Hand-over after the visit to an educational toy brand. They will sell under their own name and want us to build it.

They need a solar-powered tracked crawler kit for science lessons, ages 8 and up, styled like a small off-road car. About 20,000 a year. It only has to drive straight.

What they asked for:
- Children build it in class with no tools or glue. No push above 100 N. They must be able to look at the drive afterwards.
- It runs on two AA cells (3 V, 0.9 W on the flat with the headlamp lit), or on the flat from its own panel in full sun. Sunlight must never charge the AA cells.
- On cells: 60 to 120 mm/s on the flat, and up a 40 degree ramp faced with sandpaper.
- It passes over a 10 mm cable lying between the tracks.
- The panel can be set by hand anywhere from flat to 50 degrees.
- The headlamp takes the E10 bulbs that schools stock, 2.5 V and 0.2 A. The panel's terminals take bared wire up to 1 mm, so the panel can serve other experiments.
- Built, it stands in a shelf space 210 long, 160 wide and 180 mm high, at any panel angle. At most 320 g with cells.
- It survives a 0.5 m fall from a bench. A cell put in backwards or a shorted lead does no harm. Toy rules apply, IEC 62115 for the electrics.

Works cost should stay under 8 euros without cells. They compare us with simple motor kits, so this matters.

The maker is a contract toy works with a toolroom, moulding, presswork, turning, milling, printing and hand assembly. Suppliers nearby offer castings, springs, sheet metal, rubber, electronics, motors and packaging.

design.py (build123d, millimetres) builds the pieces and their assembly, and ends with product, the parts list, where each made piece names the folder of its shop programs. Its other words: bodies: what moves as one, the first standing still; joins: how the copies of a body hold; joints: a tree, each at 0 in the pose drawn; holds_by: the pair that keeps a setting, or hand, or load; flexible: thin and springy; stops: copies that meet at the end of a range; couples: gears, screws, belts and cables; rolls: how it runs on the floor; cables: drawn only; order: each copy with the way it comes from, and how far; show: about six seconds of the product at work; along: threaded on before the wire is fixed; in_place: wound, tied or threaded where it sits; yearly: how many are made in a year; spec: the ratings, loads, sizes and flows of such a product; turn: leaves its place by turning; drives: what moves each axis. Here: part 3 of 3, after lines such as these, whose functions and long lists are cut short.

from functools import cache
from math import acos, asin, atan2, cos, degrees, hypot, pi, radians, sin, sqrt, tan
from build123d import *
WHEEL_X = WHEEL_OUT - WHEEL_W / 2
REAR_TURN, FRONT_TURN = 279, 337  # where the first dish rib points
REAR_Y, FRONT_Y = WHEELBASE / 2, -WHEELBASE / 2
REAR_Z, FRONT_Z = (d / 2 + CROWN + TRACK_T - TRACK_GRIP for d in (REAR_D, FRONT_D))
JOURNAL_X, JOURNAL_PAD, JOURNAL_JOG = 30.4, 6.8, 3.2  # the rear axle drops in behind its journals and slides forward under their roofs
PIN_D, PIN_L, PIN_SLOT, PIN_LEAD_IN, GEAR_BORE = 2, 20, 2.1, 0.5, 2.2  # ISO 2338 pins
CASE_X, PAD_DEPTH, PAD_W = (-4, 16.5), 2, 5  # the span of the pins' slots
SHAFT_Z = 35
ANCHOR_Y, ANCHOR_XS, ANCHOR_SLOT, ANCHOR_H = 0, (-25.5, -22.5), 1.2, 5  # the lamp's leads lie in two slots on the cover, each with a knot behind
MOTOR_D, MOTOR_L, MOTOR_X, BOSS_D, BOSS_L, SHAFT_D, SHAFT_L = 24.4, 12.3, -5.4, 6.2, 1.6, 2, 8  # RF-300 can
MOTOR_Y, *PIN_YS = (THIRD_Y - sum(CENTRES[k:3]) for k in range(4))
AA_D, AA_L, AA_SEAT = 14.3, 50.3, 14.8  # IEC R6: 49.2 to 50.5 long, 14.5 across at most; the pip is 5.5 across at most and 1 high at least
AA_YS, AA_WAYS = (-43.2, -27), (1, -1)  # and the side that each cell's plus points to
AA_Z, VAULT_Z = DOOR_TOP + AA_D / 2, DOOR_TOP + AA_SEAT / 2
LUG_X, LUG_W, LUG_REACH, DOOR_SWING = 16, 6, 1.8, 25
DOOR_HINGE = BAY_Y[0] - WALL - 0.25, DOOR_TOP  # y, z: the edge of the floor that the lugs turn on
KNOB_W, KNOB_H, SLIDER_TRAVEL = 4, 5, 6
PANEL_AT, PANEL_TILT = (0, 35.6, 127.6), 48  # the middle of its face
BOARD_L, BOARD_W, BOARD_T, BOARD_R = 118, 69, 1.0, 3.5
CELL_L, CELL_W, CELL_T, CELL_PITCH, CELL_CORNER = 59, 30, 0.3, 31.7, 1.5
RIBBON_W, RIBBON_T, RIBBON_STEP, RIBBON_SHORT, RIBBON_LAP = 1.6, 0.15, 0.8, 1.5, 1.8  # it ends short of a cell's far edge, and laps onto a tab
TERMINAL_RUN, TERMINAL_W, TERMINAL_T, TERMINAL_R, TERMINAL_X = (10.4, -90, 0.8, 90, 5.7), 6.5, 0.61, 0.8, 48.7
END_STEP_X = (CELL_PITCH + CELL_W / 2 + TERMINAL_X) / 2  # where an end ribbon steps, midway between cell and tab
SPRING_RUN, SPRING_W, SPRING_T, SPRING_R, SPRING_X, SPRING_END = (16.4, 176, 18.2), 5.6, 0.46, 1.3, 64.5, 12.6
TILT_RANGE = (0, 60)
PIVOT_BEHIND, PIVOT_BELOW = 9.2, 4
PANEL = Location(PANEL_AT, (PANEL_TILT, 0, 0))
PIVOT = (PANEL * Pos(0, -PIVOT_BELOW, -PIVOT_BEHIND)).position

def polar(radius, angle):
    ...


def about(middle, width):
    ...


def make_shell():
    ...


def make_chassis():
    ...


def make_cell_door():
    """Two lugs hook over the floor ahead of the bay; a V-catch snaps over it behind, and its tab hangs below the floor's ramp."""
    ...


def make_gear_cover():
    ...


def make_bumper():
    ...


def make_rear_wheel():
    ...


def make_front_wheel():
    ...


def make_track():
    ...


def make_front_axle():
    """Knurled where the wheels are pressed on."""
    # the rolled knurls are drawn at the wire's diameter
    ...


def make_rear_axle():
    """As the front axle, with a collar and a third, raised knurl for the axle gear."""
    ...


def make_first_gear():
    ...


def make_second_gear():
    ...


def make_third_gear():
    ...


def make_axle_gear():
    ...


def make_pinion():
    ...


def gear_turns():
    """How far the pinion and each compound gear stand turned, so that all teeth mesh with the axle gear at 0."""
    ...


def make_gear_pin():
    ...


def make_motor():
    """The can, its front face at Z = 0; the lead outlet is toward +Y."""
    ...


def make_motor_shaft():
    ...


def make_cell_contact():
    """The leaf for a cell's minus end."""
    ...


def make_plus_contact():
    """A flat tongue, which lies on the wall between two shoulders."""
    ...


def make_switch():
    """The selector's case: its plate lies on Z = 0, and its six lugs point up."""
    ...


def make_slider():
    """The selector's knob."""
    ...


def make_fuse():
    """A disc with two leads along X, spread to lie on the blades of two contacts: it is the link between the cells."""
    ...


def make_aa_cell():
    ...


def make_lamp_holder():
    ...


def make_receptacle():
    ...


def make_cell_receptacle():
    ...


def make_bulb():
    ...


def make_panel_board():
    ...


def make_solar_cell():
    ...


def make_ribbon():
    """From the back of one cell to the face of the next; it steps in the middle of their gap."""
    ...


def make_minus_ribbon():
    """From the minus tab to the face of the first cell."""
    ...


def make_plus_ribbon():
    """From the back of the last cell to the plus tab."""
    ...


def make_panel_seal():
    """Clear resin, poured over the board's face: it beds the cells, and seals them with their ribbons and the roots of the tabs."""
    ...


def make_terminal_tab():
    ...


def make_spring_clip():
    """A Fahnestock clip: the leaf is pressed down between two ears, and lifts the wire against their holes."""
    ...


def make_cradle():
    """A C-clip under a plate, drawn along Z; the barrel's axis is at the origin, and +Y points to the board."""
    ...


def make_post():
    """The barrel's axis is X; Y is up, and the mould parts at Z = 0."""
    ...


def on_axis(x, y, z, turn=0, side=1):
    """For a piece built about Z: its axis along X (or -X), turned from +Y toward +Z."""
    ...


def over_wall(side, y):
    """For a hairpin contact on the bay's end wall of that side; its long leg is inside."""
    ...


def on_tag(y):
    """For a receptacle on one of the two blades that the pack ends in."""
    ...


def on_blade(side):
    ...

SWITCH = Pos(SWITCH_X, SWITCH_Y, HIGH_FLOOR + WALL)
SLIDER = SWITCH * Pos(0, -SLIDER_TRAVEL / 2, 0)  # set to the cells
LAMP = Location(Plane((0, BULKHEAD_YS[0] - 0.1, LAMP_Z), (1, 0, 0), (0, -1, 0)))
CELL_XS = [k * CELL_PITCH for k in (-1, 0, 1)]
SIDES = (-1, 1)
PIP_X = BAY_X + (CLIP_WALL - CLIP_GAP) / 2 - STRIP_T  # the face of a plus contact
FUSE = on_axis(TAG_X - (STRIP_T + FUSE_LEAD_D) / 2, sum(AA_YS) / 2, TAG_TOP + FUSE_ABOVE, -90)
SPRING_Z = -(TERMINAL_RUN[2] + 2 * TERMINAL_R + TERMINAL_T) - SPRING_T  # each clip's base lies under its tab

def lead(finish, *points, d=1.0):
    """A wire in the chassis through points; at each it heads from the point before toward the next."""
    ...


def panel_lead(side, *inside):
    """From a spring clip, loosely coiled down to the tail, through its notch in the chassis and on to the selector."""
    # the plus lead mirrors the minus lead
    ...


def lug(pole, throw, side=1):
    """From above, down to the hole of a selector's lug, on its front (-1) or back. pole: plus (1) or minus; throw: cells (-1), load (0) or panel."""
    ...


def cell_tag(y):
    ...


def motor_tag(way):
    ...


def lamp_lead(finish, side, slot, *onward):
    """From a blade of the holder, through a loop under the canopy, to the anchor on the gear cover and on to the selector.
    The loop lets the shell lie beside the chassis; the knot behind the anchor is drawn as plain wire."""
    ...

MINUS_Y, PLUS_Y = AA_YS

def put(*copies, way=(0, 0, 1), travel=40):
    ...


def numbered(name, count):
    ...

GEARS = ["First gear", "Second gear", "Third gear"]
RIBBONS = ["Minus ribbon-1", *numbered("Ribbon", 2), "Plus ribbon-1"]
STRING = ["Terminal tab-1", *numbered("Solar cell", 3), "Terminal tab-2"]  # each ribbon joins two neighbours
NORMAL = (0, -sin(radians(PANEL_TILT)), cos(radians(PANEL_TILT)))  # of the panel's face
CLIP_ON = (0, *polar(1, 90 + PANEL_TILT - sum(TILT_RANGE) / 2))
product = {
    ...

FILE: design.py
    # Rails: two AA cells give 3 V, up to 0.6 A; the resettable fuse is the link between them, so every short of the pack runs through it.
    # The panel gives 1.5 V, 0.45 A at most, and needs none. The selector puts both poles of one source on the motor, or neither (stop),
    # so the panel cannot charge the cells. Motor (0.1 A running, 0.39 A stalled): between the selector's two middle lugs.
    # Bulb (0.2 A): from the middle plus lug to the cells' minus lug, so it burns on cells only, and all the panel's current goes to the motor.
    # There is no driver, brake, encoder or sensor. Inner wires are 28 AWG, the panel's leads 30 AWG. All eight are soldered to the selector
    # on the bench; their far ends are the motor, four push-on receptacles and the panel's two clips, so nothing is soldered in the chassis.
    "cables": [
        panel_lead(-1, (-11, 66, 47), (-22, 58, 46.5), (-26, 49, 44), *lug(-1, 1)),  # panel minus
        panel_lead(1, (5, 66, 48), (-6, 61, 49.5), (-18, 55, 48), (-22, 48, 43.5), *lug(1, 1)),  # panel plus
        lead("red plastic", *cell_tag(PLUS_Y), (-26, -12, 58), (-22, 2, 55), (-21, 20, 50), (-21.5, 30, 44), *lug(1, -1, -1)),  # cells' plus
        lead("black plastic", *cell_tag(MINUS_Y), (-27, -26, 61), (-28, -10, 60), (-27, 4, 55), (-27, 22, 51), (-26.5, 30, 44), *lug(-1, -1, -1)),  # cells' minus
        lead("red plastic", *motor_tag(1), (-23.5, 28, 52), (-22, 36, 47), *lug(1, 0, -1)),  # motor plus
        lead("black plastic", *motor_tag(-1), (-29, 26, 48), (-27.5, 36, 46), *lug(-1, 0, -1)),  # motor minus
        lamp_lead("red plastic", 1, ANCHOR_XS[1], (-22.5, 12, 41), (-19, 26, 43), (-19.5, 35, 47.5), (-21.5, 39.5, 44), *lug(1, 0)),  # lamp plus
        lamp_lead("black plastic", -1, ANCHOR_XS[0], (-25.5, 12, 41), (-24, 22, 44), (-24.3, 30.5, 47), (-25.3, 34.8, 43.5), *lug(-1, -1)),  # lamp minus
    ],
    "order": [
        {"put": ["Chassis-1"]},
        {"group": "fused link", "steps": [{"put": ["Fuse-1"]}, put("Plus contact-1", "Cell contact-2", way=(0, 0, -1), travel=10)]},
        put("@fused link"),
        put("Cell contact-1", "Plus contact-2"),
        put("Switch-1", "Slider-1"),
        {"group": "rear axle", "steps": [{"put": ["Rear axle-1"]}, put("Axle gear-1", way=(1, 0, 0), travel=50)]},
        {"put": ["@rear axle"], "path": [[0, JOURNAL_JOG, 0], [0, 0, 40]]},
        # each gear takes its pin on the bench, and rolls into mesh as the two drop into their slots
        *(step for k in (2, 1, 0) for step in (
            {"group": GEARS[k].lower(), "steps": [{"put": [f"{GEARS[k]}-1"]}, put(f"Gear pin-{k + 1}", way=(1, 0, 0), travel=25)]},
            put(f"@{GEARS[k].lower()}"))),
        {"group": "motor", "steps": [{"put": ["Motor-1", "Motor shaft-1"]}, put("Pinion-1", way=(1, 0, 0), travel=10)]},
        {"put": ["@motor"], "path": [[-4, 0, 0], [0, 0, 40]]},
        put("Gear cover-1"),
        put(*numbered("Cell receptacle", 2), travel=10),
        put("Front axle-1", way=(1, 0, 0), travel=95),
        put("Rear wheel-1", "Front wheel-1", way=(-1, 0, 0), travel=25),
        put("Rear wheel-2", "Front wheel-2", way=(1, 0, 0), travel=25),
        {"put": numbered("Track", 2), "in_place": "wound"},
        put("Bumper-1", way=(0, -1, 0), travel=15),
        {"group": "body", "steps": [{"put": ["Shell-1"]}, put("Lamp holder-1", way=(0, -1, 0), travel=55), put("Bulb-1", way=(0, -1, 0), travel=45),
                                    put(*numbered("Receptacle", 2), way=(0, 1, 0), travel=10), put("Post-1", travel=20)]},
        put("@body"),
        # the cells are strung in a jig that sets their pitch; they are not soldered to the board
        {"group": "string", "steps": [{"put": [RIBBONS[3]]}, *(put(copy, way=NORMAL, travel=10) for k in (2, 1, 0) for copy in (STRING[k + 1], RIBBONS[k]))]},
        {"group": "panel", "steps": [
            {"put": ["Panel board-1"]},
            put(*numbered("Terminal tab", 2), way=NORMAL, travel=10),
            put("@string", way=NORMAL, travel=10),
            put("Spring clip-1", way=(-1, 0, 0), travel=10),
            put("Spring clip-2", way=(1, 0, 0), travel=10),
            {"put": ["Panel seal-1"], "in_place": "poured"},
            put("Cradle-1", way=[-v for v in NORMAL], travel=10)]},
        put("@panel", way=CLIP_ON, travel=25),
        put(*numbered("AA cell", 2), way=(0, 0, -1), travel=20),
        {**put("Cell door-1", way=(0, *polar(1, -DOOR_SWING)), travel=10), "turn": {"at": [0, *DOOR_HINGE], "axis": [1, 0, 0], "angle": -DOOR_SWING}},
    ],
    "show": [
        {"light": True, "move": {"drive": 200}, "seconds": 1.2, "steady": True},
        {"move": {"selector": SLIDER_TRAVEL / 2}, "light": False, "seconds": 0.3},
        {"move": {"tilt": TILT_RANGE[0] - PANEL_TILT}, "seconds": 1},
        {"move": {"tilt": -12}, "seconds": 0.8},
        {"move": {"selector": SLIDER_TRAVEL}, "seconds": 0.3},
        {"move": {"drive": 440}, "seconds": 2.4, "steady": True},
    ],
    "spec": {"size": [140, 178, None], "grams": 240, "volts": 3, "watts": 0.9},
}

if __name__ == "__main__":
    rear_wheel, front_wheel, track = make_rear_wheel(), make_front_wheel(), make_track()
    gear_pin, aa_cell, cell_contact, plus_contact = make_gear_pin(), make_aa_cell(), make_cell_contact(), make_plus_contact()
    solar_cell, link_ribbon, terminal_tab, spring_clip = make_solar_cell(), make_ribbon(), make_terminal_tab(), make_spring_clip()
    lamp_receptacle, cell_receptacle, turns = make_receptacle(), make_cell_receptacle(), gear_turns()
    assembly = Compound(children=[
        Location() * make_chassis(),  # Chassis-1
        Location() * make_shell(),  # Shell-1
        Location() * make_gear_cover(),  # Gear cover-1
        Location() * make_cell_door(),  # Cell door-1
        Location() * make_bumper(),  # Bumper-1
        *[on_axis(side * WHEEL_X, REAR_Y, REAR_Z, REAR_TURN, side) * rear_wheel for side in SIDES],  # Rear wheel
        *[on_axis(side * WHEEL_X, FRONT_Y, FRONT_Z, FRONT_TURN, side) * front_wheel for side in SIDES],  # Front wheel
        *[on_axis(side * WHEEL_X, 0, 0) * track for side in SIDES],  # Track
        on_axis(0, REAR_Y, REAR_Z) * make_rear_axle(),  # Rear axle-1
        on_axis(0, FRONT_Y, FRONT_Z) * make_front_axle(),  # Front axle-1
        on_axis(0, REAR_Y, REAR_Z) * make_axle_gear(),  # Axle gear-1
        on_axis(0, PIN_YS[0], SHAFT_Z, turns[1]) * make_first_gear(),  # First gear-1
        on_axis(0, PIN_YS[1], SHAFT_Z, turns[2]) * make_second_gear(),  # Second gear-1
        on_axis(0, PIN_YS[2], SHAFT_Z, turns[3]) * make_third_gear(),  # Third gear-1
        *[on_axis((sum(CASE_X) - PIN_L) / 2, y, SHAFT_Z) * gear_pin for y in PIN_YS],  # Gear pin
        on_axis(0, MOTOR_Y, SHAFT_Z, turns[0]) * make_pinion(),  # Pinion-1
        on_axis(MOTOR_X, MOTOR_Y, SHAFT_Z) * make_motor(),  # Motor-1
        on_axis(MOTOR_X, MOTOR_Y, SHAFT_Z) * make_motor_shaft(),  # Motor shaft-1
        *[on_axis(way * (PIP_X - AA_L), y, AA_Z, side=way) * aa_cell for y, way in zip(AA_YS, AA_WAYS)],  # AA cell
        *[over_wall(-way, y) * cell_contact for y, way in zip(AA_YS, AA_WAYS)],  # Cell contact
        *[over_wall(way, y) * plus_contact for y, way in zip(AA_YS, AA_WAYS)],  # Plus contact
        *[on_tag(y) * cell_receptacle for y in AA_YS],  # Cell receptacle
        FUSE * make_fuse(),  # Fuse-1
        SWITCH * make_switch(),  # Switch-1
        SLIDER * make_slider(),  # Slider-1
        LAMP * make_lamp_holder(),  # Lamp holder-1
        LAMP * make_bulb(),  # Bulb-1
        *[on_blade(side) * lamp_receptacle for side in SIDES],  # Receptacle
        Location(PIVOT, (90, 0, 0)) * make_post(),  # Post-1
        PANEL * Location(Plane((0, -PIVOT_BELOW, -PIVOT_BEHIND), (0, 1, 0), (1, 0, 0))) * make_cradle(),  # Cradle-1
        PANEL * Pos(0, 0, -BOARD_T) * make_panel_board(),  # Panel board-1
        *[PANEL * Pos(x, 0, RIBBON_T) * solar_cell for x in CELL_XS],  # Solar cell
        *[PANEL * Pos(x, 0, 0) * link_ribbon for x in about(0, CELL_PITCH)],  # Ribbon
        PANEL * Pos(-END_STEP_X, 0, 0) * make_minus_ribbon(),  # Minus ribbon-1
        PANEL * Pos(END_STEP_X, 0, 0) * make_plus_ribbon(),  # Plus ribbon-1
        PANEL * make_panel_seal(),  # Panel seal-1
        *[PANEL * Location((side * TERMINAL_X, 0, 0), (0, 0, 90 - 90 * side)) * terminal_tab for side in SIDES],  # Terminal tab
        *[PANEL * Location((side * SPRING_X, SPRING_END, SPRING_Z), (0, 0, -90)) * spring_clip for side in SIDES],  # Spring clip
    ])
